We have a chance to supply a small ready-to-fly hobby quadcopter drone to one of the large radio-control companies. Their buyers have outgrown toy drones and want to fly flips in the garden or a sports hall. Volume is 60,000 a year. They reopen the price every year, so I want to start at $28 a craft leaving our factory, with battery but without transmitter or packaging. Keep tooling and hand work low, because that is where next year's reduction has to come from.

It has to weigh no more than 110 g ready to fly and fit a tray 340 mm square and 50 mm deep with the rotors on. Their chargers handle single 3.7 V lithium cells, so it runs on one. Average power in hover should be 12 W at most, and I want ten minutes of hover from a charge. At full throttle it must lift at least 1.4 times its own weight, or the flips won't work. The pilot must be able to tell nose from tail at a distance, also at dusk.

People will crash it. A flat drop from 1 m onto short grass shouldn't break anything, and a rotor stuck in the grass mustn't burn out a motor. The owner should be able to change a broken rotor with one small tool, and the battery by hand with no tool at all. How you build it and who makes the pieces is up to you.

## Design

**What the brief comes to in numbers**

At the 110 g limit each rotor carries 27.5 g, or 0.27 N, in hover. Ten minutes at 12 W takes 2.0 Wh. A 1 m drop stopped over an assumed 20 mm of grass and flexing frame is 50 g of deceleration: 54 N on the craft, 13.5 N on each of four feet, and 8.8 N from an 18 g battery.

**1. Large slow rotors, because of the 12 W**

The ideal hover power for four 140 mm rotors at 110 g is 2.9 W (thrust^1.5 / √(2 × air density × disc area), times four). That leaves rotors and motors an overall efficiency of 24 % to reach. Four 65 mm rotors straight on their motors would need 6.3 W ideal, so 52 %, which small blades and small brushed motors don't reach.

The rotors stand on a 166 mm square. Discs of 140 mm then leave 26 mm between neighbours and span 306 mm, inside the tray. Diagonal pairs turn the same way, so differences in speed give all the steering.

**2. Brushed motors and one gear stage, because of the $28**

Brushless motors would need four three-phase controllers. A brushed coreless motor needs one transistor and a diode, on a board that is there anyway. The price decides for brushed.

I estimate hover at 4,100 rpm and 2.8 mN m per rotor. An 8.5 × 20 mm motor gives 0.69 mN m per ampere, so direct drive would take 4.1 A against some 2 A continuous. An 11-tooth pinion and a 78-tooth gear give 7.09:1.

- Full-throttle speed: (3.7 V − 5.3 A × 0.01 Ω − 1.3 A × 0.84 Ω) / 0.00069 = 3,700 rad/s at the motor, or about 5,000 rpm at the rotor. The 0.01 Ω is the battery's protection circuit.
- Torque available there: 0.69 × 1.3 × 7.09 × 0.9 = 5.7 mN m.
- Torque needed: 2.8 × (5,000/4,100)² = 4.2 mN m.
- Lift: (5,000/4,100)² = 1.49 times the hover thrust.

**3. A rotor axis that stays put**

Two 3 × 6 × 2 mm ball bearings sit 7.2 mm apart between centres. The head of the rotor's hub is about 15 mm above the upper one, so a side load there arrives three times as large. Plain bushes are cheaper, but their wear would let the mesh wander.

The 3 mm stainless shaft has its head under the lower bearing, so lift pulls that bearing against its shoulder. Flats drive the gear and rotor, and one M1.6 screw holds both down. The screw seats on a spigot that is 0.04 mm shorter than the rotor's web: the plastic is nipped but not crushed. Gear and shaft keep 0.55 mm of end float, and the 4 mm pinion covers the 1.9 mm gear face throughout.

**4. One frame for everything that must line up**

Body, arms, motor columns and bearing bosses are one moulding in PA6-GF30. Separate arms would be replaceable, but add joints, screws and handling, and the gear centres would still need a common piece at each pod. The glass filling gives stiffness in 1.1 mm walls. Each arm is a channel open downward, with side walls that thicken to about 2 mm near the body.

Each motor pushes up into its slit column against a lip. Pads on the two jaws press it on a straight rib at the back, which sets the 13.5 mm gear centre distance without screws or glue.

**5. Nose and tail in the dark**

A polycarbonate lens closes the underside of each arm and carries light from a lamp at the board's corner to a window in the arm's top. One mould serves all four: orange in front, clear behind. Front rotors and front canopy are orange too, the rear ones black.

The lens also covers the motor leads, holds a rubber foot, and puts a tab 0.1 mm under the motor so that it can't sink. It hooks in at the pod, and the lower frame traps its root.

**6. A battery that changes by hand**

A 0.65 Ah cell holds 2.4 Wh, a fifth more than the ten minutes need. It lies under the body; inside the canopy it would mean opening the shell after every flight. It slides in from the tail over a sprung catch.

A protection circuit stands across the cell's rear end, in a stiff cap on which the catch bears. Without it, a battery lead crushed in a crash could short the cell ahead of the board's fuse and set it alight, and low-voltage cut-off would rest on the board alone. The circuit passes the 11.2 A peak and cuts off at 15 A and at 2.5 V. Its 10 mΩ cost 0.1 W in hover and 0.05 V at full throttle. The cap takes 3 of the battery's 44 mm. At 6.6 mm thick, the other 41 mm hold as much as a bare cell of 44 × 30 × 6.2 mm, and 0.4 mm stays free above it.

The catch's tongue is 12 × 1.5 mm and 15 mm long to the catch. Pressing it down 1.8 mm strains its root by about 1.6 % and takes about 4 N. That happens at every change, so the lower frame is unfilled PA6. There is no switch: the plug behind the tail is the switch.

**7. A board shielded from the motors' vibration**

The attitude sensor would read vibration as movement. The board therefore floats on four silicone grommets, each flange squeezed 0.4 mm by screws that seat on posts. I estimate its resonance at 330 Hz, between the blades (137 to 183 Hz) and the motors (485 Hz and up). So the grommets weaken only the motors' vibration, and in hover only a little; the rotors' is left to the sensor's own filter.

Each motor has its own current shunt. A stalled motor would draw 3.7/0.84 = 4.4 A; the processor is to hold it to 2.8 A and stop all four when one is blocked. Four times 2.8 A is 11.2 A, under the 12 A fuse, the 15 A plug and the battery's own cut-off at 15 A.

**8. Leads out of sight**

Each twin motor lead leaves the bottom of the can, runs between arm and lens, and enters the body through a corner hatch wide enough for its 7 mm plug. No lead crosses a turning joint.

**Making, at 60,000 a year**

- Main frame: injection moulded PA6-GF30. Walls are drafted, a side core forms the status lamp's eye, and the central sprue is drilled out.
- Lower frame: moulded PA6.
- Canopies: moulded ABS in two colours, so nothing is painted.
- Lenses: moulded PC. Feet: moulded TPE.
- Rotors: moulded PA6, in two hands.
- Spur gears: moulded acetal, gated in pockets on the hub so that the gate's mark stays off the rotor.
- Shafts: turned from 303 stainless, with milled flats.
- Board: FR4, 0.8 mm.
- Bought: motors with pinion and lead, bearings, screws, grommets, connectors, status lamp, battery.

**Assembly**

1. Press the bearings into the frame from both ends, then push the motors up into their columns.
2. Snap the grommets into the board and screw it onto its posts. Clip in the power socket, pass the motor plugs up through the hatches and plug them in.
3. Heat-stake the two canopies together and fix them with three screws from below.
4. Push the feet into the lenses and clip the lenses on. Add the lower frame with four screws.
5. Shafts in from below, gears and rotors on from above, one screw each. Then the battery.

For service, one screw frees a rotor; hold the shaft, or it drops out below. A motor comes out downward once canopy, lower frame and lens are off.

**Check against the brief**

- Mass, 110 g: not shown yet, 109 g by calculation. The pieces make 107 g, and the board's components and the power lead an estimated 2 g. That leaves 1 g for all tolerances; to be weighed with a populated board.
- Tray, 340 × 340 × 50 mm: met, 306 × 306 × 43 mm.
- One 3.7 V cell: met, the battery is one; whether its 3.0 mm pitch plug fits their chargers has to be asked.
- 12 W in hover: 3.2 A × 3.7 V = 11.8 W, and 11.9 W with the battery's protection circuit, an estimate with almost no margin; to be tested.
- Ten minutes: 2.4 Wh / 12 W = 12 minutes of hover to an empty cell; to be tested. Stunt flying will shorten it.
- Lift, 1.4 times weight: 1.49 by calculation at 3.7 V, but the same sum is down to 1.4 at 3.63 V. So it isn't shown for a cell that sags or runs down; to be worked out with the drop in cell, leads and shunts, and to be tested.
- Nose and tail: colours and lamps provided; range at dusk to be tested.
- 1 m flat drop: to be tested, once the arm's bending stress is known at its window, where 13.5 N at the foot acts on a lever of up to 66 mm. The skids touch after 11 mm of arm travel.
- Stuck rotor: the circuit is there, the firmware is still to be written; to be tested.
- Rotor change with one tool: met, one screw and a 1.5 mm hex key.
- Battery without tools: met by layout; catch force to be tested.
- Low tooling and hand work: nine moulds and 15 screws a craft; tool prices and assembly time are still to be worked out.
- $28: not costed, which must be done before it is offered. Brushed motors, the one-piece frame, the shared lens mould and the same gear and shaft in all four drives serve it; the battery's protection circuit adds to the cost.

Weak spots still open: a landing on one arm can break it, and that costs a whole frame; the buyer has to say whether that will do, or the arms must become separate pieces. The gears run open to grit and need a cover at each pod, which isn't in the model yet: four would take about the whole 1 g of mass left, which must first be saved elsewhere, and a tenth mould. The motors' push fit varies widely, an estimated 9 to 44 N to push one out; its tolerances and the jaws' creep must be settled before the mould is cut.

design.py (build123d, millimetres) builds the pieces and their assembly, and ends with product, the parts list, where each made piece names the folder of its shop programs. Its other words: bodies: what moves as one, the first standing still; joins: how the copies of a body hold; joints: a tree, each at 0 in the pose drawn; couples: gears, screws, belts and cables; cables: drawn only; order: each copy with the way it comes from, and how far; show: about six seconds of the product at work; set: formed after fitting; yearly: how many are made in a year; spec: the ratings, loads, sizes and flows of such a product; drives: what moves each axis; balances: it walks, flies, swims or balances. Part 1 of 2:

FILE: design.py
"""The nose points to -y; the craft's left side is +x."""

import copy
import functools
import math

from build123d import *


# ---- Layout. Arms, pods and lenses are drawn with X out along the arm.
SQUARE = 166
ROTOR_AT = SQUARE / math.sqrt(2)
GEAR_CENTRES = 13.5
MOTOR_AT = ROTOR_AT - GEAR_CENTRES
# name, direction of the arm, sense seen from above (1: anticlockwise), direction of the blades
CORNERS = [("front right", 225, -1, 59), ("front left", 315, 1, 122), ("rear left", 45, -1, 24), ("rear right", 135, 1, 143)]
WALL = 1.1
DRAFT = 1
PLAY = 0.1

# ---- Screws, all 1.6 x 5 with a button head
SCREW_D, SCREW_L, SCREW_PITCH, TAPPER_PITCH = 1.6, 5, 0.35, 0.6
HEAD_D, HEAD_H, KEY = 3.1, 1.2, 1.5
FLANGE_D, FLANGE_T = 5, 0.4  # under the heads of the board's screws
PILOT_D, CLEAR_D, BOSS_D, LEAD_IN = 1.3, 1.9, 3.4, 0.3

# ---- Arms: place, half width, top, lower edge
ARM = [(16.5, 13.3, 28.3, 24.4), (23, 11.7, 28.3, 24.4), (30, 9.7, 28.2, 24.2), (38, 7.8, 27.8, 23.6),
       (48, 6.0, 26.6, 22.3), (59, 4.7, 24.5, 20.3), (78, 3.8, 19.6, 15.4), (99.3, 3.3, 14.2, 10.0)]
EDGE_BREAKS = (23, 43, 66)  # where the arcs of the lower edge meet
ARM_SHOULDER, ARM_CROWN = 1.7, 0.5
ROOT_STOCK = [(20, 1.0), (27, 0.9), (38, 0.45), (52, 0), (100, 0)]  # place, and what is added inside the arm's side walls
WINDOW = [(38, 3.5), (58, 1.6)]  # place and half width of both ends
ARM_RIB_ENDS, ARM_RIB_W, ARM_RIB_H, WINDOW_RIM = (30, 88), 2, 0.25, 0.8
PAD_PLAY, PAD_END_PLAY, CHEEK_PLAY = 0.15, 0.35, 0.2
GUSSET = [(87, 16.9), (94, 17.3), (99, 20.4)]
GUSSET_GAP, GUSSET_T = 1.8, 0.85
HOOK_AT, HOOK_T, HOOK_W, HOOK_CATCH, HOOK_ROOT, HOOK_SEAT = 93.8, 1.0, 1.3, 0.65, 10.4, 16.1

# ---- Pods
POD_FOOT, POD_FLOOR, POD_TOP = 1.8, 27.6, 30.4
POD_BACK, POD_BACK_LEAN, POD_BACK_HALF = 98.9, 2.2, 4.2
RING_R, RING_WALL, RING_LEAN, RING_UNDER = 13.7, 1.0, 6, 26.8
NOTCH_END = 101.6
FIN_EDGE = 104.6
FIN_SWEEP = [(13, RING_UNDER), (7, 25.8), (2.6, 23.3), (0.6, 18.5), (0, 12)]  # out from the fin's edge, height
COLUMN_R, COLUMN_DRAFT = 5.65, 0.6
SLIT_HALF, SLIT_TOP, PRONG_END, PRONG_HALF = 2.65, 16.3, 110.3, 4.0
LEDGE = 0.15  # the step at the top of the jaws looks down, so that the column leaves its mould
COLUMN_RIB_AT, COLUMN_RIB_W, COLUMN_RIB_H = 60, 0.9, 0.65
HEEL_END = 106.2
HUB_R, HUB_FOOT = 4.3, 18.8
RIB_ANGLES, RIB_FOOT = (45, -45, 115, -115), 23.2
SEAT_PRESS, RIB_PRESS, CRUSH_RIB_W, BEARING_RIBS = 0.02, 0.1, 0.5, 6  # on the diameter of a bearing's seat and of its crush ribs
MOTOR_PLAY, BORE_DRAFT, BACK_RIB_FOOT = 0.04, 0.55, 10.5
BACK_RIB_RAMP = (0.2, 0.5)  # depth and length of the lead-in under the rib's foot
JAW_PAD_AT, JAW_PAD_Z, JAW_PAD_W, JAW_SPRING = 60, (11.5, 12.5), 1, 0.12  # each jaw gives that much under its pad, which stands above the back rib's foot, so that the can lies flat on the rib
GUIDE_RIB_PLAY = 0.06  # between the can and the rib above each pad, which keeps the pad's undercut shallow

# ---- Centre body
TUB_FOOT, TUB_PARTING, TUB_TOP, TUB_FLOOR = 19.7, 24.7, 28.4, 20.7
TUB_HALF, TUB_CORNER, TUB_NOSE, NECK_HALF, TAIL = 21.4, 24.8, -26.2, 8.9, 32.2
HATCH_HALF, HATCH_END, SPRUE_HOLE = 4.4, 27.8, 5
FLOOR_WINDOW, FLOOR_WINDOW_PITCH = (8, 9), (14, 16)
EYE_D, EYE_BORE = 7.4, 4.4
CRADLE_SCREWS = [(x, y) for x in (-20.7, 20.7) for y in (-9.5, 9.5)]
NOSE_SCREW, NOSE_SLOT, TAIL_SCREWS = (0, -32), 0.8, [(-11.6, 29.2), (11.6, 29.2)]
TAB_TOP, DECK_TOP = TUB_PARTING + WALL, 27
TAIL_DECK = [(8.4, 24.6), (20.2, 29.8), (20.2, 31.1), (8.4, TAIL - 0.03)]  # between the tail and a rear arm
NOSE_FLANGE = [(0, -27.5), (14.6, -27.5), (14.6, -26.4), (9.6, -24.6), (0, -25.4)]
BOARD_SCREWS = [(-14, 0), (14, 0), (5.5, -18.5), (-5.5, 19.5)]
POST_D, DAMPER_D, DAMPER_FLANGE, DAMPER_SQUEEZE = 3.2, 5.5, 3, 0.4  # each flange of a grommet as fitted, and what it is longer when free
STOP_X, STOP_FOOT, STOP_HALF, STOP_T = 8.7, 16.7, (2.7, 1.7), 1.2

# ---- Board
BOARD_T, BOARD_HALF, BOARD_CORNER, BOARD_NOSE, BOARD_TAIL = 0.8, 18, 22.8, -24.2, 25.2
BOARD_Z = TUB_FLOOR + DAMPER_FLANGE
BOARD_TOP = BOARD_Z + BOARD_T
POST_TOP = BOARD_TOP + DAMPER_FLANGE
BOARD_HOLE = 4.3
SOCKET_AT, SOCKET_PITCH, SOCKET_PIN_HOLE, SOCKET_OFFSET = 13.5, 2.5, 1.0, -0.3  # JST EH, on the diagonals
SOCKET_SIZE, SOCKET_FLOOR, SOCKET_WALL, PLUG_W, PLUG_TOP = (7.5, 3.8, 6), 1.6, 0.5, 7, 8.1
PIN_END = 1  # the sockets' pins are clipped to that length under the board, so that they can't reach the cell through the floor's windows
LOOP_R, LOOP_SWING = 2.6, 35  # of a motor lead over its plug
POWER_PADS, POWER_HOLE = [(7.6, 21), (4.1, 21)], 1.2
AERIAL_PAD, AERIAL_HOLE = (-4.6, -21.8), 0.6
ARM_LED_AT = 20.9
STATUS_LED_Y, STATUS_LED_PITCH = 25.6, 2.5

# ---- Lenses: place, half width, underside
LENS = [(25.2, 6.9, 19.8), (33, 6.9, 19.8), (38, 6.7, 19.8), (48, 5.4, 19.9), (59, 4.2, 18.4), (78, 3.3, 13.5), (99.3, 2.95, 8.2)]
KEEL = [(1.9, 98.9, 2.2), (3.2, 97.2, 2.5), (5.4, 95.9, 2.7), (7.8, 94.6, 2.8), (9.6, 92.3, 2.85), (11.4, 88, 2.9), (13, 85, 2.95)]  # height, inner end, half width
KEEL_HOLLOW = [(5.6, 96.1, 2.7), (8, 95, 2.8), (14, 94.6, 2.95)]
CUP_R, CUP_BORE, CUP_FLOOR, CUP_RIBS = 5.75, 4.4, 2.9, (7.6, 6.1, 4.6)
TAB_END, TAB_H = 112.3, 6.6
TAB_TOE = [(1.7, POD_FOOT), (0.6, 3.2), (0, 6)]  # back from the tab's end, height
GUIDE_START, GUIDE_HALF, GUIDE_TOP = 23.6, 1.1, 26.8
FOOT_D, FOOT_STEM, FOOT_BARB = 7.6, 2.8, 3.3

# ---- Drives
MODULE, GEAR_TEETH, PINION_TEETH, PINION_SHIFT, BACKLASH = 0.3, 78, 11, 0.4, 0.04
GEAR_SHIFT = 0.2  # keeps the mesh deep enough with the motor on its back rib
RATIO = GEAR_TEETH / PINION_TEETH
MOTOR_D, MOTOR_L, MOTOR_SHAFT, MOTOR_STICKOUT, MOTOR_Z = 8.5, 20, 1.0, 5, 26.7
PINION_Z, PINION_L, PINION_PRESS = 27.8, 4, 0.01
PLUG_PRESS = 0.02
BEARING_BORE, BEARING_D, BEARING_W = 3, 6, 2
BALL_D, BALL_CIRCLE, BALL_PLAY = 0.8, 4.5, 0.03
BEARING_Z = (18.4, POD_FLOOR - BEARING_W)
JOURNAL_PLAY = 0.015  # the shaft slides through its bearings, so that no push goes through the balls
SHAFT_D, SHAFT_FLATS, SHAFT_HEAD_D, SHAFT_HEAD_H, SHAFT_TOP = BEARING_BORE - JOURNAL_PLAY, 2.6, 4, 0.8, 40.1
SPIGOT_D, SPIGOT_PLAY, WEB_SQUEEZE = 2.3, 0.05, 0.04  # the spigot reaches through the rotor's web, and the screw seats on it
SHAFT_CHAMFER, SHAFT_THREAD, SHAFT_DRILLED = 0.1, 5.6, 6.6
DRIVE_PLAY, END_PLAY, GEAR_FLOAT, GATE_POCKET = 0.04, 0.3, 0.25, 0.4
GEAR_Z, GEAR_RIM, GEAR_FACE, GEAR_HUB_D, GEAR_TOP = POD_FLOOR + END_PLAY, 28.4, 1.9, 5.2, 32.5
SPOKES, SPOKE_W, SPOKE_T = 6, 2, 1.2  # they deepen toward the hub

# ---- Rotors: radius, leading edge and trailing edge across the blade, their heights, camber
ROTOR_D = 140
BLADE_T = 0.8  # thick enough to fill out to the edges
BLADE_ROOT = [(1.2, 3.0, -2.2, 41.5, 41, 0.2), (5, 3.9, -4.2, 41.6, 39.6, 0.6), (9.5, 4.3, -8.6, 41.7, 36.7, 1.0), (14.3, 4.5, -13.7, 41.7, 33.3, 1.4)]
BLADE = [BLADE_ROOT[-1], (28, 4.4, -11.9, 41.7, 35.3, 1.3), (42, 4.2, -10.1, 41.7, 37.3, 1.1), (56, 3.9, -8.3, 41.7, 39.3, 0.8), (ROTOR_D / 2, 3.6, -6.4, 41.7, 41.2, 0.5)]
TIP_R = 2.5
BARREL_FOOT = GEAR_TOP + GEAR_FLOAT
BARREL_D, HEAD_R, HEAD_FOOT, ROTOR_TOP, ROTOR_WEB = 5.7, 3.9, 39.9, 42.5, 1.1
SPIGOT_L = ROTOR_WEB - WEB_SQUEEZE

# ---- Cradle and battery
CRADLE_FOOT, CRADLE_FLOOR, CRADLE_HALF, CRADLE_ENDS, EAR_Z, EAR_END = 11.7, 12.7, 15.9, (-17.5, 23), 18.6, 33
CHEEK_START, CHEEK_TOP, SKID_X, SKID_H, EAR_PAD_Z, EAR_PAD_D = 24, 23.8, 12.2, 0.7, 18, 4.2
MOUTH_FLARE, MOUTH_ANGLE = 0.6, 30
CRADLE_WINDOW, CRADLE_WINDOW_Y = (15, 16), -5.5
BAY = (-21.1, 24.3)  # from the stops to the catch; it also takes a cell of 45 x 31 x 6.9
CELL_L, CELL_W, CELL_T, CELL_CAP, CELL_Y = 44, 30, 6.6, 3, sum(BAY) / 2  # the length includes the cap
TONGUE_W, TONGUE_T, TONGUE_L, TONGUE_ROOT_RIB = 12, 1.5, 15, 5
CATCH_H, CATCH_LAND, CATCH_RAMP, CATCH_TAB = 1.8, 1, 20, 7
POWER_AT, POWER_SIZE, POWER_PITCH, POWER_WAIST = (7.6, 35.8, 20), (4.2, 6.8, 8.3), 3, 0.6  # the socket stands mouth down behind the tail
POWER_WALL, POWER_DEPTH, POWER_GRIP = 0.5, 4, 7.5
CLIP_T, CLIP_BARB, CLIP_NOSE = 0.9, 0.35, 1
CELL_LEAD_X, CELL_LEAD_Z, LEAD_PITCH = -11, 16.1, 1.5

# ---- Canopy
SHELL, CANOPY_BASE, CANOPY_RIM, SIDE_LEAN = 1.0, 9, TUB_TOP + PLAY, 3
# hull: y, half width, height of the shoulder, depth of the valley inside it
HULL = [(-41.5, 15.2, 17.4, 0.4), (-38, 17.4, 23.8, 1), (-34.5, 19.3, 28.3, 1.7), (-30, 21.5, 31.8, 2.4), (-24, 23.4, 33.9, 2.8), (-15, 24.3, 34.4, 2.3),
        (-5, 24.2, 33.6, 1), (3, 24.2, 33.4, 0.3), (11, 24.3, 35.9, 0.3), (19, 23.8, 37.4, 0.8), (29, 22.1, 37.5, 1.2), (36, 18.8, 37.2, 1), (42, 14, 36.8, 0.5)]
# cockpit: y, height of the ridge, then half width and height of the roof's edge and of the sill
COCKPIT = [(-45, 23.8, 6.5, 23.5, 13, 21.5), (-39, 28.4, 7.5, 28, 14, 25.5), (-33, 32.7, 9, 32.2, 16, 26.8), (-27, 36.4, 10.3, 35.7, 17.5, 28), (-21, 39.1, 11.2, 38.4, 18.6, 29),
           (-14, 40.9, 11.7, 39.9, 19, 30), (-5, 42.2, 11.9, 40.9, 19, 31), (5, 43, 12, 41.2, 18.6, 32.6), (14, 42.3, 11.8, 40.5, 17.6, 34.4), (26, 40.4, 9.5, 39.3, 14.5, 34.4), (43, 38.2, 7.5, 37.6, 11, 34)]
NOSE_CENTRE, NOSE_TIP, NOSE_HALF, NOSE_LEAN = -12, -42.2, 19.2, 9
LIP_TIP, LIP_FOOT = -46.3, 18.1
LIP_EDGE = [(8.2, -42.6), (13.5, -38.6)]
LIP = [(17.8, -0.1), (19, 0.7), (20.3, 2.1), (22, 3.3), (24, 4.3)]  # height, and how far the lip has drawn back there
CANOPY_TAIL, TAIL_R = 41, 42
ARCH = [(-35.7, LIP_FOOT), (-33, 27), (-30.3, CANOPY_RIM)]  # the rim's rise over the front arms: y, z
TONGUE_RIM = [(-50, 24.6), (-38, 25.2), (-28, 28.9), (-14, 30.6), (20, 33.4)]  # lower edge of the black shell behind the panes
SEAM = [(3.7, -4.8), (8.8, 9.3), (12, 12.2), (15.9, 13.2), (22.2, -3.2), (28, -9)]  # between the two shells, from the roof outward
PANE_OUT = [(3.5, -38.9), (8.7, -35.8), (12.6, -28.8), (14.6, -17), (14.6, -3.5), (13.6, 8.4)]
PANE_IN = [(11.3, 9.4), (11.2, -7.8), (10.5, -17.5), (7.8, -24.2), (2.5, -27)]
SCOOP = (-18, 5.9, 7.6)  # y, width, length
LOUVRES, LOUVRE_W, LOUVRE_END = [(-1.2, 6.4), (3.6, 9.6), (8.4, 12.8), (13.2, 14.6)], 2.2, 15.4  # y and length of each groove
HUMP_X, HUMP_HALF, HUMP_ENDS, HUMP_TOP = 5.2, 3.5, (17, 37), 42.5
INTAKE = {31.2: [(19.9, 8.5), (21.6, 3.6), (21.6, 9.5)], 40: [(16.2, 18.5), (21.9, 1.6), (21.9, 24)]}  # its corners at two heights
VENTS = [(19.2, 23.4, 2.8), (17.4, 27.4, 4.2), (15.9, 31.4, 3.2)]  # x, y, length
RELIEF, GROOVE_W, GROOVE_DEPTH = 0.35, 0.5, 0.2  # of what stands on the black shell, and of the lines in the orange one
SEAM_RIM, SLATS, SLAT_SIZE, SLAT_ANGLE = 0.9, 5, (0.6, 2.4), -20
VENT_FRAME, VENT_FRAME_W = [(21.4, 19.4), (21.7, 24), (20.6, 29.2), (17.6, 34.4), (12.6, 33.8), (14.1, 25.6)], 0.6
BUTTRESS = [(9.6, 14), (14.6, 15), (10.8, 38), (9.6, 38)]
SPINE_HALF, TAIL_BAR = 0.7, (7, 37.6, 38.6)  # half width, and the bar's two edges
FENDER_LINE, ROOF_PANEL = [(18.2, -22.4), (24, -23.4)], (2.9, -12.8, -5.8)
STAKES, STAKE_D, STAKE_SEAT, STAKE_HEAD = [(-6.8, -9.5), (6.8, -9.5)], 1.6, 38.2, (2.8, 0.6)


# ---- Sketches and plain bodies

def slope(degrees):
    return math.tan(math.radians(degrees))


def along(rows, at):
    """The row at a place between the given rows, on smooth curves that never overshoot them."""
    k = max([0] + [i for i in range(len(rows) - 1) if rows[i][0] <= at])
    step = rows[k + 1][0] - rows[k][0]
    t, row = (at - rows[k][0]) / step, [at]
    for c in range(1, len(rows[0])):
        rates = [(b[c] - a[c]) / (b[0] - a[0]) for a, b in zip(rows, rows[1:])]
        p, q = ([rates[0]] + [2 * a * b / (a + b) if a * b > 0 else 0 for a, b in zip(rates, rates[1:])] + [rates[-1]])[k:k + 2]
        row.append((1 + 2 * t) * (1 - t) ** 2 * rows[k][c] + t * (1 - t) ** 2 * step * p + t * t * (3 - 2 * t) * rows[k + 1][c] + t * t * (t - 1) * step * q)
    return row


def stations(start, end, count):
    return [start + (end - start) * k / (count - 1) for k in range(count)]


def outline(*runs, radius=0):
    """A face in XY from corners and curves: a point is a corner, a list of three points an arc, a longer list a spline."""
    runs = [run if isinstance(run, list) else [run] for run in runs]
    edges = []
    for run, following in zip(runs, runs[1:] + runs[:1]):
        if len(run) > 1:
            edges.append(Edge.make_three_point_arc(*run) if len(run) == 3 else Edge.make_spline([Vector(p) for p in run]))
        if run[-1] != following[0]:
            edges.append(Edge.make_line(run[-1], following[0]))
    face = Face(Wire(edges))
    face = face if face.normal_at().Z > 0 else -face
    return face.fillet_2d(radius, face.vertices()) if radius else face


def mirrored(half):
    """The corners of a whole outline from those of its +x half."""
    return [*half, *((-x, y) for x, y in reversed(half) if x)]


def rectangle(x0, x1, y0, y1, radius=0):
    return outline((x0, y0), (x1, y0), (x1, y1), (x0, y1), radius=radius)


def disc(radius, x=0, y=0):
    return Pos(x, y) * Face(Wire.make_circle(radius))


def inset(face, by):
    """An outline of lines and arcs, smaller all round."""
    return Face(face.outer_wire().offset_2d(-by, kind=Kind.INTERSECTION))


def prism(face, start, end, draft=0):
    """An outline drawn from one height to another; with draft it narrows on its way."""
    if not draft:
        return Solid.extrude(Pos(0, 0, start) * face, (0, 0, end - start))
    narrow = inset(face, abs(end - start) * slope(draft))
    return Solid.make_loft([(Pos(0, 0, z) * section).outer_wire() for z, section in ((start, face), (end, narrow))], ruled=True)


def across(face, half):
    """A side outline (x, z) drawn across Y."""
    return Solid.extrude(Plane.XZ.offset(-half) * face, (0, -2 * half, 0))


def turned(*corners):
    """A half section (r, z) revolved about Z."""
    return Solid.revolve(Plane.XZ * outline(*corners), 360, Axis.Z)


def pilot(x, y, mouth, floor):
    """The hole for a self-tapping screw, with its lead-in."""
    way = math.copysign(1, floor - mouth)
    return Pos(x, y) * turned((0, mouth), (PILOT_D / 2 + 0.2, mouth), (PILOT_D / 2, mouth + way * LEAD_IN), (PILOT_D / 2, floor), (0, floor))


def flatted(d, flats):
    """A circle with two flats."""
    with BuildSketch() as section:
        Circle(d / 2)
        Rectangle(2 * d, flats, mode=Mode.INTERSECT)
    return section.face()


def teeth(count, shift, backlash):
    """An involute gear outline with a tooth on +x."""
    pitch, pressure = MODULE * count / 2, math.radians(20)
    base, tip, root = pitch * math.cos(pressure), pitch + MODULE * (1 + shift), pitch - MODULE * (1.25 - shift)
    involute = lambda a: math.tan(a) - a
    thick = MODULE * (math.pi / 2 + 2 * shift * math.tan(pressure)) - backlash
    half = lambda r: thick / (2 * pitch) + involute(pressure) - involute(math.acos(min(base / r, 1)))
    start, edges = max(base, root), []
    for k in range(count):
        at = lambda r, side, k=k: Vector(r, 0).rotate(Axis.Z, math.degrees(side * half(r)) + 360 * k / count)
        for side in (-1, 1):
            edges.append(Edge.make_three_point_arc(at(start, side), at((start + tip) / 2, side), at(tip, side)))
            if root < start:
                edges.append(Edge.make_line(at(root, side), at(start, side)))
        edges += [Edge.make_line(at(tip, -1), at(tip, 1)), Edge.make_line(at(root, 1), at(root, -1, k + 1))]
    return Face(Wire(edges))


# ---- Main frame

def four(body):
    """A body drawn along X, on each of the four arms."""
    return [copy.deepcopy(body).rotate(Axis.Z, arm) for _, arm, _, _ in CORNERS]


def arm_top(at):
    return along(ARM, at)[2]


def arm_edge(at):
    return along(ARM, at)[3]


def pod_back(z):
    return POD_BACK - (RING_UNDER - z) * slope(POD_BACK_LEAN)


def edge_line(lift=0, end=ARM[-1][0]):
    """The lower edge of an arm (x, z), as the runs of an outline."""
    at = lambda u: (u, arm_edge(u) + lift)
    breaks = [*EDGE_BREAKS, end]
    return [(0, ARM[0][3] + lift), *([at(a), at((a + b) / 2), at(b)] for a, b in zip(breaks, breaks[1:]))]


def arm_body(wall=0):
    """The arm, reaching below its edge; with a wall, the channel in its underside."""
    sections = []
    for at in stations(*((TUB_CORNER - 0.8 + wall, pod_back(12) - wall / 2) if wall else (ARM[0][0] + PLAY, ARM[-1][0] - PLAY)), 12):
        _, half, top, edge = along(ARM, at)
        side = lambda z: half - wall * (1 + along(ROOT_STOCK, at)[1] / WALL) - (z - edge) * slope(3)
        foot, shoulder, corner = 0.7 * edge + 2 - wall, top - ARM_SHOULDER - 0.6 * wall, top - 0.6 - 0.9 * wall
        a, b, c, d = (side(foot), foot), (side(shoulder), shoulder), (side(corner), corner), (half * ARM_CROWN - 0.2 * wall, top - wall)
        e, f, g, h = ((-y, z) for y, z in (d, c, b, a))
        section = Wire([Edge.make_line(a, b), Edge.make_bezier(b, c, d), Edge.make_line(d, e), Edge.make_bezier(e, f, g), Edge.make_line(g, h), Edge.make_line(h, a)])
        sections.append(Plane.YZ.offset(at) * section)
    return Solid.make_loft(sections)


def window_outline(play=0, ends=0):
    (near, wide), (far, narrow) = WINDOW
    side = play + ends * (wide - narrow) / (far - near)
    return outline((near + ends, side - wide), (far - ends, play - narrow), (far - ends, narrow - play), (near + ends, wide - side), radius=0.9 - play / 2)


def pod_outline(z, wall=0):
    """The guard ring and its two tangents to the back of the column; with a wall, the room inside, open at the back."""
    r = RING_R - (POD_TOP - z) * slope(RING_LEAN)
    back = Vector(pod_back(z) - ROTOR_AT, POD_BACK_HALF - (POD_TOP - z) * slope(2 * DRAFT))
    normal = back.normalized().rotate(Axis.Z, -math.degrees(math.acos(r / back.length)))
    touch = normal * (r - wall)
    corner = back - normal * wall + Vector(-normal.Y, normal.X) * wall
    a, b, c, d = (Vector(ROTOR_AT + p.X, side * p.Y, z) for p, side in ((corner, -1), (touch, -1), (touch, 1), (corner, 1)))
    return Wire([Edge.make_line(a, b), Edge.make_three_point_arc(b, (ROTOR_AT + r - wall, 0, z), c), Edge.make_line(c, d), Edge.make_line(d, a)])


def gear_room(wall=RING_WALL, floor=POD_FLOOR):
    return Solid.make_loft([pod_outline(z, wall) for z in (floor, POD_TOP + 1)], ruled=True)


def heel_line(play=0):
    """The seam between the column and the cup of the lens (x, z)."""
    edge = ARM[-1][3]
    return [(ARM[-1][0], edge - play), (102.2, edge - 1.1 - play), (104.8 - play, 6.2 - play / 2), (HEEL_END - play, POD_FOOT - 0.5)]


def make_pod():
    with BuildPart() as pod:
        # guard ring, with the fins that sweep down to the column
        add(Solid.make_loft([pod_outline(z) for z in (POD_FOOT, POD_TOP)], ruled=True))
        sweep_line = [(FIN_EDGE + out, z) for out, z in FIN_SWEEP]
        add(across(outline((140, 0), (140, RING_UNDER), sweep_line, (FIN_EDGE - 0.4, 0)), 20), mode=Mode.SUBTRACT)
        with BuildSketch(Plane.XY.offset(POD_FLOOR + 0.2)):
            add(disc(RING_R - RING_WALL - 0.35, ROTOR_AT))
            add(rectangle(100, FIN_EDGE + 3.2, -20, 20), mode=Mode.SUBTRACT)
        extrude(amount=-8, taper=-DRAFT, mode=Mode.SUBTRACT)
        add(gear_room(), mode=Mode.SUBTRACT)
        # motor column with its two prongs, web, bearing boss and ribs
        for more, foot in ((0, POD_FOOT), (LEDGE, SLIT_TOP + PLAY)):
            add(prism(disc(COLUMN_R + more, MOTOR_AT), POD_FLOOR, foot, COLUMN_DRAFT))
            add(prism(rectangle(MOTOR_AT, PRONG_END + more, -PRONG_HALF - more, PRONG_HALF + more, 0.8), POD_FLOOR, foot, COLUMN_DRAFT))
        with Locations([Pos(MOTOR_AT, 0) * Rot(0, 0, side * COLUMN_RIB_AT) for side in (-1, 1)]):
            add(prism(rectangle(COLUMN_R - 0.8, COLUMN_R + COLUMN_RIB_H, -COLUMN_RIB_W / 2, COLUMN_RIB_W / 2), POD_FLOOR, SLIT_TOP + 1, COLUMN_DRAFT))
        add(prism(rectangle(PRONG_END - 1, ROTOR_AT - 3.4, -1.3, 1.3), POD_FLOOR, SLIT_TOP, DRAFT)
            & across(outline((108, SLIT_TOP - 1), (114.5, HUB_FOOT + 0.8), (114.5, 30), (108, 30)), 5))
        add(prism(disc(HUB_R, ROTOR_AT), POD_FLOOR, HUB_FOOT, DRAFT))
        reach = RING_R - RING_WALL / 2
        rib = prism(rectangle(3.5, reach, -0.55, 0.55), POD_FLOOR, RIB_FOOT, DRAFT) & across(outline([(3, RIB_FOOT), (7.5, 25.5), (reach + 0.5, RING_UNDER + 0.15)], (reach + 0.5, 30), (3, 30)), 2)
        with Locations([Pos(ROTOR_AT, 0) * Rot(0, 0, angle) for angle in RIB_ANGLES]):
            add(rib)
        # flat back with the notch at the pinion, and the heel that the lens fills
        add(across(outline((90, 0), (pod_back(0), 0), (POD_BACK, RING_UNDER), (NOTCH_END, POD_TOP), (NOTCH_END, 35), (90, 35)), 20), mode=Mode.SUBTRACT)
        add(across(outline((90, 0), (90, ARM[-1][3]), heel_line(), (HEEL_END, 0)), 20), mode=Mode.SUBTRACT)
    return pod.part


def crush_rib(d, foot, top):
    """A rib in the seat of a part of that diameter, which the part flattens on its way in."""
    return prism(rectangle((d - RIB_PRESS) / 2, d / 2 + 0.4, -CRUSH_RIB_W / 2, CRUSH_RIB_W / 2), foot, top)


def under_edge(half=20):
    return across(outline(*edge_line(), (ARM[-1][0], 0), (0, 0)), half)


def arm_rib():
    """The rib along the arm's crown, which parts round the window."""
    with BuildSketch() as plan:
        add(rectangle(*ARM_RIB_ENDS, -ARM_RIB_W / 2, ARM_RIB_W / 2))
        add(window_outline(-WINDOW_RIM, -WINDOW_RIM))
    places = stations(ARM_RIB_ENDS[0] - 1, ARM_RIB_ENDS[1] + 1, 9)
    return prism(plan.face(), 10, 30) & across(outline([(at, arm_top(at) + ARM_RIB_H) for at in places], [(at, arm_top(at) - 0.7) for at in reversed(places)]), 6)


def make_arm():
    with BuildPart() as arm:
        add(arm_body())
        add(arm_rib())
        add(under_edge(), mode=Mode.SUBTRACT)
        add(make_pod())
        gusset = across(outline(GUSSET, (GUSSET[-1][0], 13.6), (GUSSET[0][0], 16.5)), 5)
        for side in (-1, 1):
            add(prism(Pos(0, side * (GUSSET_GAP + GUSSET_T) / 2) * rectangle(80, 102, -GUSSET_T / 2 - 0.06, GUSSET_T / 2 + 0.06), 13, 22, 0.6) & gusset)
        add(prism(rectangle(HOOK_AT - 3, HOOK_AT, -GUSSET_GAP / 2 - 0.3, GUSSET_GAP / 2 + 0.3), 15, HOOK_SEAT))  # a level seat for the hook of the lens
        add(arm_body(WALL), mode=Mode.SUBTRACT)
        add(prism(window_outline(), 20, 30), mode=Mode.SUBTRACT)
        add(prism(rectangle(HOOK_AT - PLAY, HOOK_AT + HOOK_T + HOOK_CATCH + 0.4, -HOOK_W / 2 - 0.18, HOOK_W / 2 + 0.18), 12, 20), mode=Mode.SUBTRACT)
        # the motor slides up against a lip; a pad on each jaw of the slit column presses it on a straight rib at the back
        can, seat, wall, (low, high) = MOTOR_D / 2, (MOTOR_D + MOTOR_PLAY) / 2, MOTOR_D / 2 + 0.4, JAW_PAD_Z
        with Locations((MOTOR_AT, 0)):
            add(turned((0, 0), (seat + MOTOR_Z * slope(BORE_DRAFT), 0), (seat, MOTOR_Z), (2.6, MOTOR_Z), (2.6, 29), (0, 29)), mode=Mode.SUBTRACT)
            ramp = (-can - BACK_RIB_RAMP[0], BACK_RIB_FOOT - BACK_RIB_RAMP[1])
            add(across(outline((-wall, BACK_RIB_FOOT), ramp, (-can, BACK_RIB_FOOT), (-can, MOTOR_Z), (-wall, MOTOR_Z)), CRUSH_RIB_W / 2))
        with Locations([Pos(MOTOR_AT, 0) * Rot(0, 0, side * JAW_PAD_AT) for side in (-1, 1)]):
            pad, guide = can - JAW_SPRING, can + GUIDE_RIB_PLAY
            add(across(outline((wall, low - 2), (wall, MOTOR_Z), (guide, MOTOR_Z), (guide, high + 1), (pad, high), (pad, low)), JAW_PAD_W / 2))
        add(prism(rectangle(MOTOR_AT, PRONG_END + 1.5, -SLIT_HALF, SLIT_HALF), POD_FOOT - 0.5, SLIT_TOP, COLUMN_DRAFT), mode=Mode.SUBTRACT)
        # two seats for ball bearings 3 x 6 x 2, with a shoulder between them
        seat, low, high = (BEARING_D - SEAT_PRESS) / 2, BEARING_Z[0] + BEARING_W, BEARING_Z[1]
        with Locations((ROTOR_AT, 0)):
            add(turned((0, HUB_FOOT - 1), (seat + 0.25, HUB_FOOT - 1), (seat + 0.25, HUB_FOOT), (seat, HUB_FOOT + 0.3), (seat, low), (2.6, low), (2.5, high), (seat, high),
                       (seat, POD_FLOOR - 0.3), (seat + 0.25, POD_FLOOR), (0, POD_FLOOR)), mode=Mode.SUBTRACT)
            with PolarLocations(0, BEARING_RIBS):
                add([crush_rib(BEARING_D, HUB_FOOT + 0.4, low), crush_rib(BEARING_D, high, POD_FLOOR - 0.4)])
    return arm.part


def tub_outline(wall=0):
    side, corner, neck = TUB_HALF - wall, (TUB_CORNER - wall) * math.sqrt(2), NECK_HALF - wall
    return outline(*mirrored([(corner + TUB_NOSE + wall, TUB_NOSE + wall), (side, side - corner), (side, corner - side), (neck, corner - neck), (neck, TAIL - wall)]))


def tub_room(wall=WALL, floor=TUB_FLOOR, top=TUB_TOP + 1):
    """The room for the board; its walls lean outward."""
    return Solid.make_loft([Pos(0, 0, z) * tub_outline(wall - (z - TUB_PARTING) * slope(DRAFT)).outer_wire() for z in (floor, top)], ruled=True)


def hatch():
    """The way for a light guide and two motor leads through a corner of the tub; it is open at the top, so that the motor's plug passes the board's edge."""
    return prism(rectangle(BOARD_CORNER - PLAY, HATCH_END, -HATCH_HALF, HATCH_HALF), TUB_FOOT - 1, TUB_TOP + 0.3, 3)


def socket_clip():
    """Two sprung jaws round the waist of the power socket, open to the rear."""
    (x, y, _), (thick, wide, _) = POWER_AT, POWER_SIZE
    inner, reach = thick / 2 - POWER_WAIST + PLAY, wide / 2 - POWER_WAIST + PLAY
    barb, outer, tip = inner - PLAY - CLIP_BARB, inner + CLIP_T, reach + CLIP_NOSE
    jaw = [(0, TAIL - WALL - y), (outer, TAIL - WALL - y), (outer, tip), (inner + 0.1, tip), (barb, reach + 0.2), (barb, reach), (inner, reach), (inner, -reach), (0, -reach)]
    return prism(Pos(x, y) * outline(*mirrored(jaw)), TUB_PARTING, DECK_TOP)


def root_web(corners, arm, top):
    """A web between the tub and a left arm, flush with the arm's lower edge, and its mirror image."""
    with BuildPart() as web:
        add(prism(outline(*corners), ARM[0][3] - 1, top, DRAFT))
        add([body.rotate(Axis.Z, arm) for body in (under_edge(30), arm_body(WALL / 2))], mode=Mode.SUBTRACT)
    return [web.part, web.part.mirror(Plane.YZ)]


def make_main_frame():
    with BuildPart() as frame:
        for end in (TUB_FOOT, TUB_TOP):
            add(prism(tub_outline(), TUB_PARTING, end, DRAFT))
            for x, y in CRADLE_SCREWS:
                add(prism(disc(BOSS_D / 2 + 0.1, x, y), TUB_PARTING, min(end, TUB_TOP - 1.8), DRAFT))
        add(four(make_arm()))
        add([*root_web(TAIL_DECK, 45, DECK_TOP), *root_web(NOSE_FLANGE, 315, TAB_TOP), socket_clip()])
        # eye of the status lamp
        with BuildSketch(Plane.XZ.offset(0.5 - TAIL)):
            with Locations((0, TUB_PARTING)):
                Circle(EYE_D / 2 - 0.05)
                add(outline(*mirrored([(EYE_D / 2 - 0.05, 0), (EYE_D / 2 - 0.15, TUB_TOP - TUB_PARTING)])))
        extrude(amount=-1.7)
        add(tub_room(), mode=Mode.SUBTRACT)
        with BuildSketch(Plane.XZ.offset(2 - TAIL)):
            with Locations((0, TUB_PARTING)):
                Circle(EYE_BORE / 2)
        extrude(amount=-4, mode=Mode.SUBTRACT)
        add(four(hatch()), mode=Mode.SUBTRACT)
        # bosses for the lower frame, and posts that reach through the board's grommets for the screws to seat on
        for x, y in CRADLE_SCREWS:
            add(prism(disc(BOSS_D / 2 + 0.05, x, y), TUB_FLOOR - 0.3, TUB_TOP - 1.8, DRAFT) & prism(tub_outline(WALL / 2), TUB_FOOT, TUB_TOP))
            add(pilot(x, y, TUB_FOOT, TUB_FOOT + SCREW_L), mode=Mode.SUBTRACT)
        for x, y in BOARD_SCREWS:
            foot = POST_D / 2 + DAMPER_FLANGE * 2 * slope(0.6)
            add(Pos(x, y) * turned((0, TUB_FLOOR), (foot, TUB_FLOOR), (POST_D / 2, POST_TOP - LEAD_IN), (POST_D / 2 - 0.15, POST_TOP), (0, POST_TOP)))
            add(pilot(x, y, POST_TOP, POST_TOP - SCREW_L - 0.6), mode=Mode.SUBTRACT)
        # windows in the floor, and the hole where the sprue is drilled out
        with BuildSketch(Plane.XY.offset(TUB_FOOT)):
            with GridLocations(*FLOOR_WINDOW_PITCH, 2, 2):
                RectangleRounded(*FLOOR_WINDOW, 2)
            Circle(SPRUE_HOLE / 2)
        extrude(amount=TUB_FLOOR - TUB_FOOT, mode=Mode.SUBTRACT)
        # the canopy's screws: a slotted tab at the nose, and two counterbores in the tail deck
        add(prism(rectangle(-4, 4, NOSE_SCREW[1] - 2.7, TUB_NOSE + 0.7, 0.6), TUB_PARTING, TAB_TOP))
        with BuildSketch(Plane.XY.offset(TUB_PARTING)):
            with Locations(NOSE_SCREW):
                SlotCenterToCenter(NOSE_SLOT, CLEAR_D, rotation=90)
        extrude(amount=WALL, mode=Mode.SUBTRACT)
        for x, y in TAIL_SCREWS:
            add(prism(disc(HEAD_D / 2 + 0.25, x, y), ARM[0][3] - 1, DECK_TOP - WALL, DRAFT), mode=Mode.SUBTRACT)
            add(prism(disc(CLEAR_D / 2 + 0.05, x, y), DECK_TOP - WALL, DECK_TOP), mode=Mode.SUBTRACT)
        # the battery's two stops
        stop = outline(*mirrored(list(zip(STOP_HALF, (TUB_FOOT + 0.3, STOP_FOOT)))))
        with BuildSketch(Plane.XZ.offset(-BAY[0])):
            with Locations((-STOP_X, 0), (STOP_X, 0)):
                add(stop.fillet_2d(1.4, stop.vertices().group_by(Axis.Y)[0]))
        extrude(amount=STOP_T)
    return frame.part


# ---- Lower frame

def ear_outline():
    out = lambda u, v: ((u - v) / math.sqrt(2), (u + v) / math.sqrt(2))
    half = LENS[0][1] + CHEEK_PLAY + WALL
    return outline((CRADLE_HALF, 5.5), (23, 6.8), out(CHEEK_START - PLAY, -half), out(EAR_END, -half), out(EAR_END, half), (CRADLE_HALF - 0.4, out(EAR_END, half)[1] - 2.2))


def cradle_section(y, wall=0, flare=0):
    """The trough under the battery; with a wall, the room in it."""
    half = lambda z: CRADLE_HALF + WALL - wall + flare - (TUB_FOOT - z) * slope(3)
    foot, top = CRADLE_FLOOR if wall else CRADLE_FOOT, TUB_FOOT + wall
    section = outline(*mirrored([(half(foot), foot), (half(top), top)]))
    return Plane.XZ.offset(-y) * section.fillet_2d(2 - wall, section.vertices().group_by(Axis.Y)[0])


def cradle_room():
    """The battery's way, which flares at the mouth."""
    (front, back), past = CRADLE_ENDS, 15
    throat, mouth = cradle_section(back - MOUTH_FLARE / slope(MOUTH_ANGLE), WALL), cradle_section(back, WALL, MOUTH_FLARE)
    lead_in = Solid.make_loft([throat.outer_wire(), mouth.outer_wire()], ruled=True)
    return lead_in.fuse(Solid.extrude(throat, (0, front - back - past, 0)), Solid.extrude(mouth, (0, past, 0)))


def make_lower_frame():
    half = LENS[0][1] + CHEEK_PLAY
    with BuildPart() as side_piece:
        add(prism(ear_outline(), EAR_Z, TUB_FOOT))
        with Locations(Rot(0, 0, 45)):  # cheek beside the root of the lens
            add(prism(rectangle(CHEEK_START, EAR_END - PLAY, -half - WALL + PLAY, -half), TUB_FOOT, CHEEK_TOP, 0.6))
        mirror(about=Plane.XZ)
        with Locations(Rot(0, 0, 45)):
            add(prism(rectangle(EAR_END - 1.4, EAR_END - PLAY, half, half + WALL - PLAY), TUB_FOOT, CHEEK_TOP, 0.6))
    with BuildPart() as frame:
        add(side_piece.part)
        mirror(about=Plane.YZ)
        extrude(cradle_section(CRADLE_ENDS[0]), amount=CRADLE_ENDS[1] - CRADLE_ENDS[0], dir=(0, 1, 0))
        add(cradle_room(), mode=Mode.SUBTRACT)
        for x, y in CRADLE_SCREWS:
            add(prism(disc(EAR_PAD_D / 2, x, y), EAR_Z, EAR_PAD_Z, 3))
            add(prism(disc(CLEAR_D / 2 + 0.1, x, y), EAR_PAD_Z, TUB_FOOT), mode=Mode.SUBTRACT)
        for side in (-1, 1):  # skids
            add(prism(Pos(side * SKID_X, 0) * rectangle(-2, 2, CRADLE_ENDS[0] + 1, CRADLE_ENDS[1] - 1, 1), CRADLE_FOOT, CRADLE_FOOT - SKID_H, 30))
        # a window for the thumb, and a sprung tongue on a cross rib, whose catch stands behind the battery until a finger presses its tab down
        back, under = BAY[1], CRADLE_FLOOR - TONGUE_T
        root, end, top = back - TONGUE_L, back + CATCH_TAB, CRADLE_FLOOR + CATCH_H
        add(prism(rectangle(-SKID_X, SKID_X, root - TONGUE_ROOT_RIB, root), CRADLE_FOOT, under))
        with BuildSketch(Plane.XY.offset(CRADLE_FOOT)):
            with Locations((0, CRADLE_WINDOW_Y)):
                RectangleRounded(*CRADLE_WINDOW, 3)
            for side in (-1, 1):
                add(Pos(side * (TONGUE_W / 2 + 0.7), 0) * rectangle(-0.7, 0.7, root, end, 0.5))
        extrude(amount=CRADLE_FLOOR - CRADLE_FOOT, mode=Mode.SUBTRACT)
        with BuildSketch(Plane.YZ):
            add(outline((root, under), (end, under), (end, CRADLE_FLOOR), (back + CATCH_LAND + CATCH_H / slope(CATCH_RAMP), CRADLE_FLOOR),
                        (back + CATCH_LAND, top), (back, top), (back, CRADLE_FLOOR), (root, CRADLE_FLOOR)))
        extrude(amount=TONGUE_W / 2, both=True)
    return frame.part


# ---- Lens and foot

def lens_seam(play):
    """The upper edge of the lens (x, z), as the runs of an outline."""
    return [*edge_line(-play, ARM[-1][0] - 0.6), heel_line(play)]


def lens_strip(wall=0):
    """The strip under the arm; with a wall, the trough in its root."""
    sections = []
    for at in stations(*((LENS[0][0] + wall, 52 - wall) if wall else (LENS[0][0], LENS[-1][0])), 6 if wall else 20):
        _, half, under = along(LENS, at)
        top, bevel = arm_edge(at) + 0.6 + wall, 0.9 - wall / 2
        side = lambda z: half - wall - (arm_edge(at) - z) * slope(6)
        foot = under + wall
        sections.append(Plane.YZ.offset(at) * outline(*mirrored([(side(foot) - bevel, foot), (side(foot + bevel), foot + bevel), (side(top), top)])).outer_wire())
    return Solid.make_loft(sections)


def keel_body(wall=0):
    """The swelling in which the leads rise from the motor into the arm; with a wall, its hollow."""
    rows = [(POD_FOOT + wall + 0.2, 98.7 + wall / 2, 2.45 - wall), *((z, back + wall, half - wall) for z, back, half in KEEL_HOLLOW)] if wall else KEEL
    sections = []
    for z, back, half in rows:
        a, b, c, d = (back + half, half, z), (back + half, -half, z), (MOTOR_AT - 1.5, -half, z), (MOTOR_AT - 1.5, half, z)
        sections.append(Wire([Edge.make_three_point_arc(a, (back, 0, z), b), Edge.make_line(b, c), Edge.make_line(c, d), Edge.make_line(d, a)]))
    return Solid.make_loft(sections, ruled=bool(wall))


def cup_room(more=0):
    r, floor = CUP_BORE + more, CUP_FLOOR - more
    return Pos(MOTOR_AT, 0) * turned((0, floor), (r - 0.9, floor), (r - 0.35, floor + 1.2), (r - 0.05, TAB_H - 0.3), (r + 0.15, 14), (0, 14))


def pad_core(more=0):
    """The hollow under the pad that fills the arm's window."""
    (near, wide), far = WINDOW[0], 51
    plan = outline((near + 1.5 - more, 1.4 - wide - more), (far + more, -0.95 - more), (far + more, 0.95 + more), (near + 1.5 - more, wide - 1.4 + more), radius=0.5)
    return prism(plan, 18, 28, DRAFT) & across(outline((30, 15), (60, 15), (60, arm_top(far) - 2.3 + more), (30, arm_top(near) - 0.4 + more)), 5)


def under_toe(inside=0):
    """All that lies under the rounded toe of the tab, or that far inside it."""
    toe = [(TAB_END - back - inside, z) for back, z in TAB_TOE]
    return across(outline((toe[0][0], 0), toe, (TAB_END + 5, toe[-1][1]), (TAB_END + 5, 0)), 10)


def hook_pocket(more=0):
    """Frees the stem of the hook, so that it bends over its whole length."""
    return prism(rectangle(HOOK_AT - PLAY - more, HOOK_AT + 3, -1.68 - more, 1.68 + more), 12.5, HOOK_ROOT - more, DRAFT)


def hook_window():
    """The way through the lens for the steel that forms the underside of the barb."""
    top, sections = HOOK_SEAT + PLAY, []
    for z in (5, top):
        half = HOOK_W / 2 + 0.06 + (top - z) * slope(3)
        sections.append(Pos(0, 0, z) * rectangle(HOOK_AT - 0.2 - half, HOOK_AT + PLAY * (top - z) / (top - 5), -half, half).outer_wire())
    return Solid.make_loft(sections, ruled=True)


def make_lens():
    with BuildPart() as lens:
        add(lens_strip())
        add(keel_body())
        steps = [(CUP_R, 11)]
        for k, z in enumerate(CUP_RIBS):
            steps += [(CUP_R - 0.06 - 0.17 * k, z), (CUP_R - 0.17 * (k + 1), z - 0.15)]
        with Locations((MOTOR_AT, 0)):
            add(turned((0, 11), *steps, (CUP_R - 0.75, 2.9), (CUP_R - 1.5, POD_FOOT), (0, POD_FOOT)))
        add(across(outline(*lens_seam(PLAY), (HEEL_END, 0), (120, 0), (120, 35), (0, 35)), 20), mode=Mode.SUBTRACT)
        add(lens_strip(WALL), mode=Mode.SUBTRACT)
        add(cup_room(), mode=Mode.SUBTRACT)
        add(keel_body(WALL), mode=Mode.SUBTRACT)
        # the tab in the column's slit, which reaches under the motor and keeps it from sinking
        half = SLIT_HALF - PLAY - 0.03
        add(prism(rectangle(MOTOR_AT + 1, TAB_END - 1, -half + 0.1, half - 0.1), POD_FOOT, CUP_FLOOR))
        add(prism(rectangle(MOTOR_AT + 2.9, TAB_END, -half, half, 1.3), POD_FOOT + 0.1, TAB_H, DRAFT))
        add(under_toe(), mode=Mode.SUBTRACT)
        add(prism(rectangle(MOTOR_AT + 4.4, TAB_END - 1.1, 1.1 - half, half - 1.1, 0.4), TAB_H, CUP_FLOOR + 0.1, DRAFT) - under_toe(WALL), mode=Mode.SUBTRACT)
        add(prism(disc(FOOT_STEM / 2, MOTOR_AT), 0, CUP_FLOOR), mode=Mode.SUBTRACT)
        # the light guide from the lamp to the pad in the arm's window
        add(prism(rectangle(GUIDE_START, WINDOW[0][0] + 1, -GUIDE_HALF, GUIDE_HALF), TUB_FOOT + 0.4, GUIDE_TOP, DRAFT))
        places = stations(WINDOW[0][0] - 1, WINDOW[1][0] + 1, 5)
        add(prism(window_outline(PAD_PLAY, PAD_END_PLAY), 19, 29, 0.6) & across(outline([(at, arm_top(at) + ARM_RIB_H + 0.05) for at in places], [(at, along(LENS, at)[2] + 0.5) for at in reversed(places)]), 6))
        add(pad_core(), mode=Mode.SUBTRACT)
        # the hook that snaps through the arm between its two gussets
        catch = HOOK_SEAT + PLAY
        add(hook_pocket(), mode=Mode.SUBTRACT)
        add(prism(rectangle(HOOK_AT - HOOK_CATCH - 0.3, HOOK_AT + HOOK_T + 0.12, -HOOK_W / 2 - 0.04, HOOK_W / 2 + 0.04), HOOK_ROOT - 0.2, catch + 1.3, 0.6)
            & across(outline((HOOK_AT - 1, 9), (HOOK_AT + 2, 9), (HOOK_AT + 2, catch + 1.3), (HOOK_AT + 0.1, catch + 1.3), (HOOK_AT - HOOK_CATCH - PLAY, catch + 0.25), (HOOK_AT - HOOK_CATCH - PLAY, catch - 1)), 2))
        add(hook_window(), mode=Mode.SUBTRACT)
    return lens.part


def make_foot():
    with BuildPart() as foot:
        with BuildSketch(Plane.XZ):
            with BuildLine():
                RadiusArc((0, 0), (FOOT_D / 2, POD_FOOT - 0.3), -5.6)
                Polyline((FOOT_D / 2, POD_FOOT - 0.3), (FOOT_D / 2, POD_FOOT), (FOOT_STEM / 2, POD_FOOT), (FOOT_STEM / 2, CUP_FLOOR), (FOOT_BARB / 2, CUP_FLOOR),
                         (FOOT_BARB / 2, CUP_FLOOR + 0.25), (FOOT_STEM / 2 - 0.3, CUP_FLOOR + 0.8), (0, CUP_FLOOR + 0.8), (0, 0))
            make_face()
        revolve(axis=Axis.Z)
    return foot.part


# ---- Rotors, gears and shafts

def camber_line(row, lift=0):
    """Leading edge, middle and trailing edge of a blade section."""
    at, lead, trail, lead_z, trail_z, camber = row
    a, b = Vector(at, lead, lead_z), Vector(at, trail, trail_z)
    up = Vector(0, trail_z - lead_z, lead - trail).normalized()
    rise = Vector(0, 0, lift / up.Z)
    return a + rise, (a + b) / 2 + up * camber + rise, b + rise * 1.1


def blade_section(row):
    upper, lower = camber_line(row, BLADE_T / 2), camber_line(row, -BLADE_T / 2)
    return Wire([Edge.make_three_point_arc(*upper), Edge.make_line(upper[2], lower[2]), Edge.make_three_point_arc(*reversed(lower)), Edge.make_line(lower[0], upper[0])])

def make_rotor_a():
    """Turns anticlockwise, seen from above."""
    tip, lead, trail = BLADE[-1][:3]
    with BuildPart() as blade:
        for rows in (BLADE_ROOT, BLADE):
            add(Solid.make_loft([blade_section(row) for row in rows]))
        with BuildSketch(Plane.XY.offset(30)):
            add(rectangle(tip - TIP_R, tip + 1, -12, 8))
            add(rectangle(tip - 10, tip - 0.1, trail - 0.5, lead + 0.2, TIP_R), mode=Mode.SUBTRACT)
        extrude(amount=15, mode=Mode.SUBTRACT)
    web = SHAFT_TOP + ROTOR_WEB
    with BuildPart() as rotor:
        add(turned((0, BARREL_FOOT), (BARREL_D / 2 - 0.12, BARREL_FOOT), (BARREL_D / 2, HEAD_FOOT - 0.8), (HEAD_R, HEAD_FOOT), (HEAD_R, ROTOR_TOP - 0.4), (HEAD_R - 0.9, ROTOR_TOP), (0, ROTOR_TOP)))
        add([blade.part, copy.deepcopy(blade.part).rotate(Axis.Z, 180)])
        add(prism(flatted(SHAFT_D + DRIVE_PLAY, SHAFT_FLATS + DRIVE_PLAY), BARREL_FOOT, SHAFT_TOP), mode=Mode.SUBTRACT)
        add(turned((0, BARREL_FOOT), (1.85, BARREL_FOOT), (1.1, BARREL_FOOT + 0.75), (0, BARREL_FOOT + 0.75)), mode=Mode.SUBTRACT)
        with Locations((0, 0, ROTOR_TOP)):
            CounterBoreHole((SPIGOT_D + SPIGOT_PLAY) / 2, HEAD_D / 2 + 0.2, ROTOR_TOP - web)
    return rotor.part


def make_rotor_b():
    """Turns clockwise."""
    with BuildPart() as rotor:
        add(make_rotor_a().mirror(Plane.XZ))
    return rotor.part


def make_spur_gear():
    rim = MODULE * GEAR_TEETH / 2 - 1.6
    with BuildPart() as gear:
        add(prism(teeth(GEAR_TEETH, GEAR_SHIFT, BACKLASH), GEAR_RIM, GEAR_RIM + GEAR_FACE))
        top = GEAR_RIM + GEAR_FACE
        add(turned((GEAR_HUB_D / 2 + 0.6, top), (rim - 0.06, GEAR_RIM + SPOKE_T), (rim, top)), mode=Mode.SUBTRACT)
        with BuildSketch(Plane.XY.offset(GEAR_RIM)) as windows:
            Circle(rim - 0.6)
            Circle(GEAR_HUB_D / 2 + 1, mode=Mode.SUBTRACT)
            with PolarLocations(rim / 2, SPOKES):
                Rectangle(rim, SPOKE_W, mode=Mode.SUBTRACT)
            fillet(windows.vertices(), 0.8)
        extrude(amount=GEAR_FACE, mode=Mode.SUBTRACT)
        # the nose stands over the bearing's inner ring only
        add(turned((0, GEAR_Z), (2.2, GEAR_Z), (GEAR_HUB_D / 2, GEAR_RIM), (GEAR_HUB_D / 2 - 0.08, GEAR_TOP), (0, GEAR_TOP)))
        add(prism(flatted(SHAFT_D + DRIVE_PLAY, SHAFT_FLATS + DRIVE_PLAY), GEAR_Z, GEAR_TOP), mode=Mode.SUBTRACT)
        for side in (-1, 1):  # pockets that keep the gate's mark off the rotor
            add(prism(Pos(0, side * GEAR_HUB_D / 2) * rectangle(-0.7, 0.7, -1.6, 1.6), GEAR_TOP, GEAR_TOP - GATE_POCKET, 10), mode=Mode.SUBTRACT)
    return gear.part


SHOULDER_AT = SHAFT_TOP - BEARING_Z[0]
SHAFT_L = SHOULDER_AT + SPIGOT_L
FLATS_FROM = GEAR_Z - BEARING_Z[0]


def make_rotor_shaft():
    """Its head bears under the lower bearing, at z = 0; the flats drive gear and rotor."""
    with BuildPart() as shaft:
        add(turned((0, -SHAFT_HEAD_H), (SHAFT_HEAD_D / 2, -SHAFT_HEAD_H), (SHAFT_HEAD_D / 2, 0), (SHAFT_D / 2, 0), (SHAFT_D / 2, SHOULDER_AT), (0, SHOULDER_AT)))
        chamfer(shaft.edges().group_by(Axis.Z)[-1], SHAFT_CHAMFER)
        add(prism(disc(SPIGOT_D / 2), SHOULDER_AT, SHAFT_L))
        with BuildSketch(Plane.XY.offset(FLATS_FROM)):
            with GridLocations(0, SHAFT_FLATS + 1, 1, 2):
                Rectangle(SHAFT_HEAD_D, 1)
        extrude(amount=SHAFT_L, mode=Mode.SUBTRACT)
        with Locations((0, 0, SHAFT_L)):
            Hole(SCREW_D / 2, SHAFT_THREAD)
            Hole((SCREW_D - SCREW_PITCH) / 2, SHAFT_DRILLED)
    return shaft.part


# ---- Canopy

def hull_corners(y, half, top, valley):
    side = lambda z: half - (z - CANOPY_RIM) * slope(SIDE_LEAN)
    return [(side(CANOPY_BASE), CANOPY_BASE), (side(top - 4.4), top - 4.4), (side(top) - 0.3, top + 0.1), (side(top) - 4.6, top + 0.2), (half * 0.52, top - 1.5 * valley), (half * 0.2, top - 1.5 * valley)]


def cockpit_corners(y, ridge, roof_x, roof_z, sill_x, sill_z):
    return [(sill_x + 0.4 * (sill_z - CANOPY_BASE), CANOPY_BASE - 0.5), (sill_x, sill_z), ((sill_x + roof_x) / 2 - 0.2, (sill_z + roof_z) / 2 + 0.2), (roof_x - 0.4, roof_z - 0.2), (roof_x * 0.45, ridge)]


def flowing(rows, corners, count, wall):
    """A body lofted along Y through sections whose corners are rounded into each other; with a wall, the room inside it."""
    sections = []
    for y in stations(rows[0][0] + wall, rows[-1][0], count):
        here, ahead = ([Vector(p) for p in mirrored(corners(*along(rows, at)))] for at in (y, y + 0.1))
        normals = [(b - a).normalized().rotate(Axis.Z, 90) for a, b in zip(here, here[1:])]
        points = []
        for p, q, before, after in zip(here, ahead, normals[:1] + normals, normals + normals[-1:]):
            inward = (before + after).normalized()
            points.append(p + inward * wall * math.hypot(1, inward.dot(q - p) / 0.1) / inward.dot(after))
        for k in (0, -1):
            points[k] = Vector(points[k].X, here[k].Y - wall)
        ends = [points[0], *((a + b) / 2 for a, b in zip(points[1:-2], points[2:-1])), points[-1]]
        curves = [Edge.make_bezier(a, corner, b) for a, corner, b in zip(ends, points[1:-1], ends[1:])]
        sections.append(Plane.XZ.offset(-y) * Wire([*curves, Edge.make_line(points[-1], points[0])]))
    return Solid.make_loft(sections)


def tail_limit(wall):
    """All that lies ahead of the canopy's curved rear wall."""
    cone = prism(disc(TAIL_R - wall + (CANOPY_RIM - 2) * slope(SIDE_LEAN), 0, CANOPY_TAIL - TAIL_R), 2, 50, SIDE_LEAN)
    return cone.fuse(prism(rectangle(-50, 50, -60, 15), 2, 50))


@functools.cache
def cockpit_body(wall=0):
    sections = []
    for z in (CANOPY_BASE - 4, 46):
        half, long = NOSE_HALF - wall - (z - 26.5) * slope(SIDE_LEAN), NOSE_CENTRE - NOSE_TIP - wall - (z - 26.5) * slope(NOSE_LEAN)
        bow = Pos(0, NOSE_CENTRE, z) * Edge.make_ellipse(half, long, start_angle=180, end_angle=360)
        corners = [(half, NOSE_CENTRE, z), (half, 50, z), (-half, 50, z), (-half, NOSE_CENTRE, z)]
        sections.append(Wire([bow, *(Edge.make_line(a, b) for a, b in zip(corners, corners[1:]))]))
    with BuildPart() as body:
        add(flowing(COCKPIT, cockpit_corners, 14, wall))
        add(Solid.make_loft(sections, ruled=True), mode=Mode.INTERSECT)
    return body.part


@functools.cache
def canopy_body(wall=0):
    with BuildPart() as body:
        add(flowing(HULL, hull_corners, 24, wall))
        add(cockpit_body(wall))
        add(tail_limit(wall), mode=Mode.INTERSECT)
    return body.part


def lengthwise(side):
    """A side outline (y, z) drawn across X."""
    return Solid.extrude(Plane.YZ.offset(-45) * side, (90, 0, 0))


def under_rim(lift=0):
    """All that lies below the canopy's rim."""
    return lengthwise(outline((-70, 0), (70, 0), (70, CANOPY_RIM + lift), *((y - lift / 2, z + lift) for y, z in reversed(ARCH)), (-70, LIP_FOOT + lift)))


def under_tongue():
    return lengthwise(outline((TONGUE_RIM[0][0], 1), *TONGUE_RIM, (TONGUE_RIM[-1][0], 1)))


def screw_boss(x, y, foot, top):
    with BuildPart() as boss:
        add(prism(disc(BOSS_D / 2 + 0.1, x, y), top, foot, 0.6))
        add(pilot(x, y, foot, foot + SCREW_L - WALL + 0.6), mode=Mode.SUBTRACT)
    return boss.part


def stroke(start, end, width):
    """A straight strip between two points."""
    way = Vector(end) - Vector(start)
    return Pos(start) * Rot(0, 0, math.degrees(math.atan2(way.Y, way.X))) * rectangle(0, way.length, -width / 2, width / 2)


def front_lines():
    """The lines across the fenders, and round the panel behind the roof scoop."""
    half, front, back = ROOF_PANEL
    with BuildSketch() as lines:
        add(stroke(*FENDER_LINE, GROOVE_W))
        mirror(about=Plane.YZ)
        panel = rectangle(-half, half, front, back, 0.7)
        add(panel - inset(panel, GROOVE_W))
    return [prism(face, 31, 50) - canopy_body(GROOVE_DEPTH) for face in lines.faces()]


def rear_relief():
    """The rim along the seam with its slats, the frames round the vents, the buttresses, the spine and the bar across the tail."""
    (start, end), (half, front, back) = (Vector(p) for p in SEAM[3:5]), TAIL_BAR
    with BuildSketch() as plan:
        for t in stations(0.15, 0.85, SLATS):
            add(Pos(start + (end - start) * t) * Rot(0, 0, SLAT_ANGLE) * rectangle(-SLAT_SIZE[0] / 2, SLAT_SIZE[0] / 2, 0, SLAT_SIZE[1]))
        frame = outline(*VENT_FRAME, radius=VENT_FRAME_W + 0.2)
        add([frame - inset(frame, VENT_FRAME_W), outline(*BUTTRESS, radius=0.4)])
        mirror(about=Plane.YZ)
        seam = outline(*mirrored([*SEAM, (SEAM[-1][0], 50)]))
        add((inset(seam, -PLAY) - inset(seam, SEAM_RIM)) & rectangle(-SEAM[4][0], SEAM[4][0], -20, 20))
        add([rectangle(-SPINE_HALF, SPINE_HALF, LOUVRE_END, back), rectangle(-half, half, front, back)])
    return [prism(face, 30, 50) & canopy_body(-RELIEF) for face in plan.faces()]
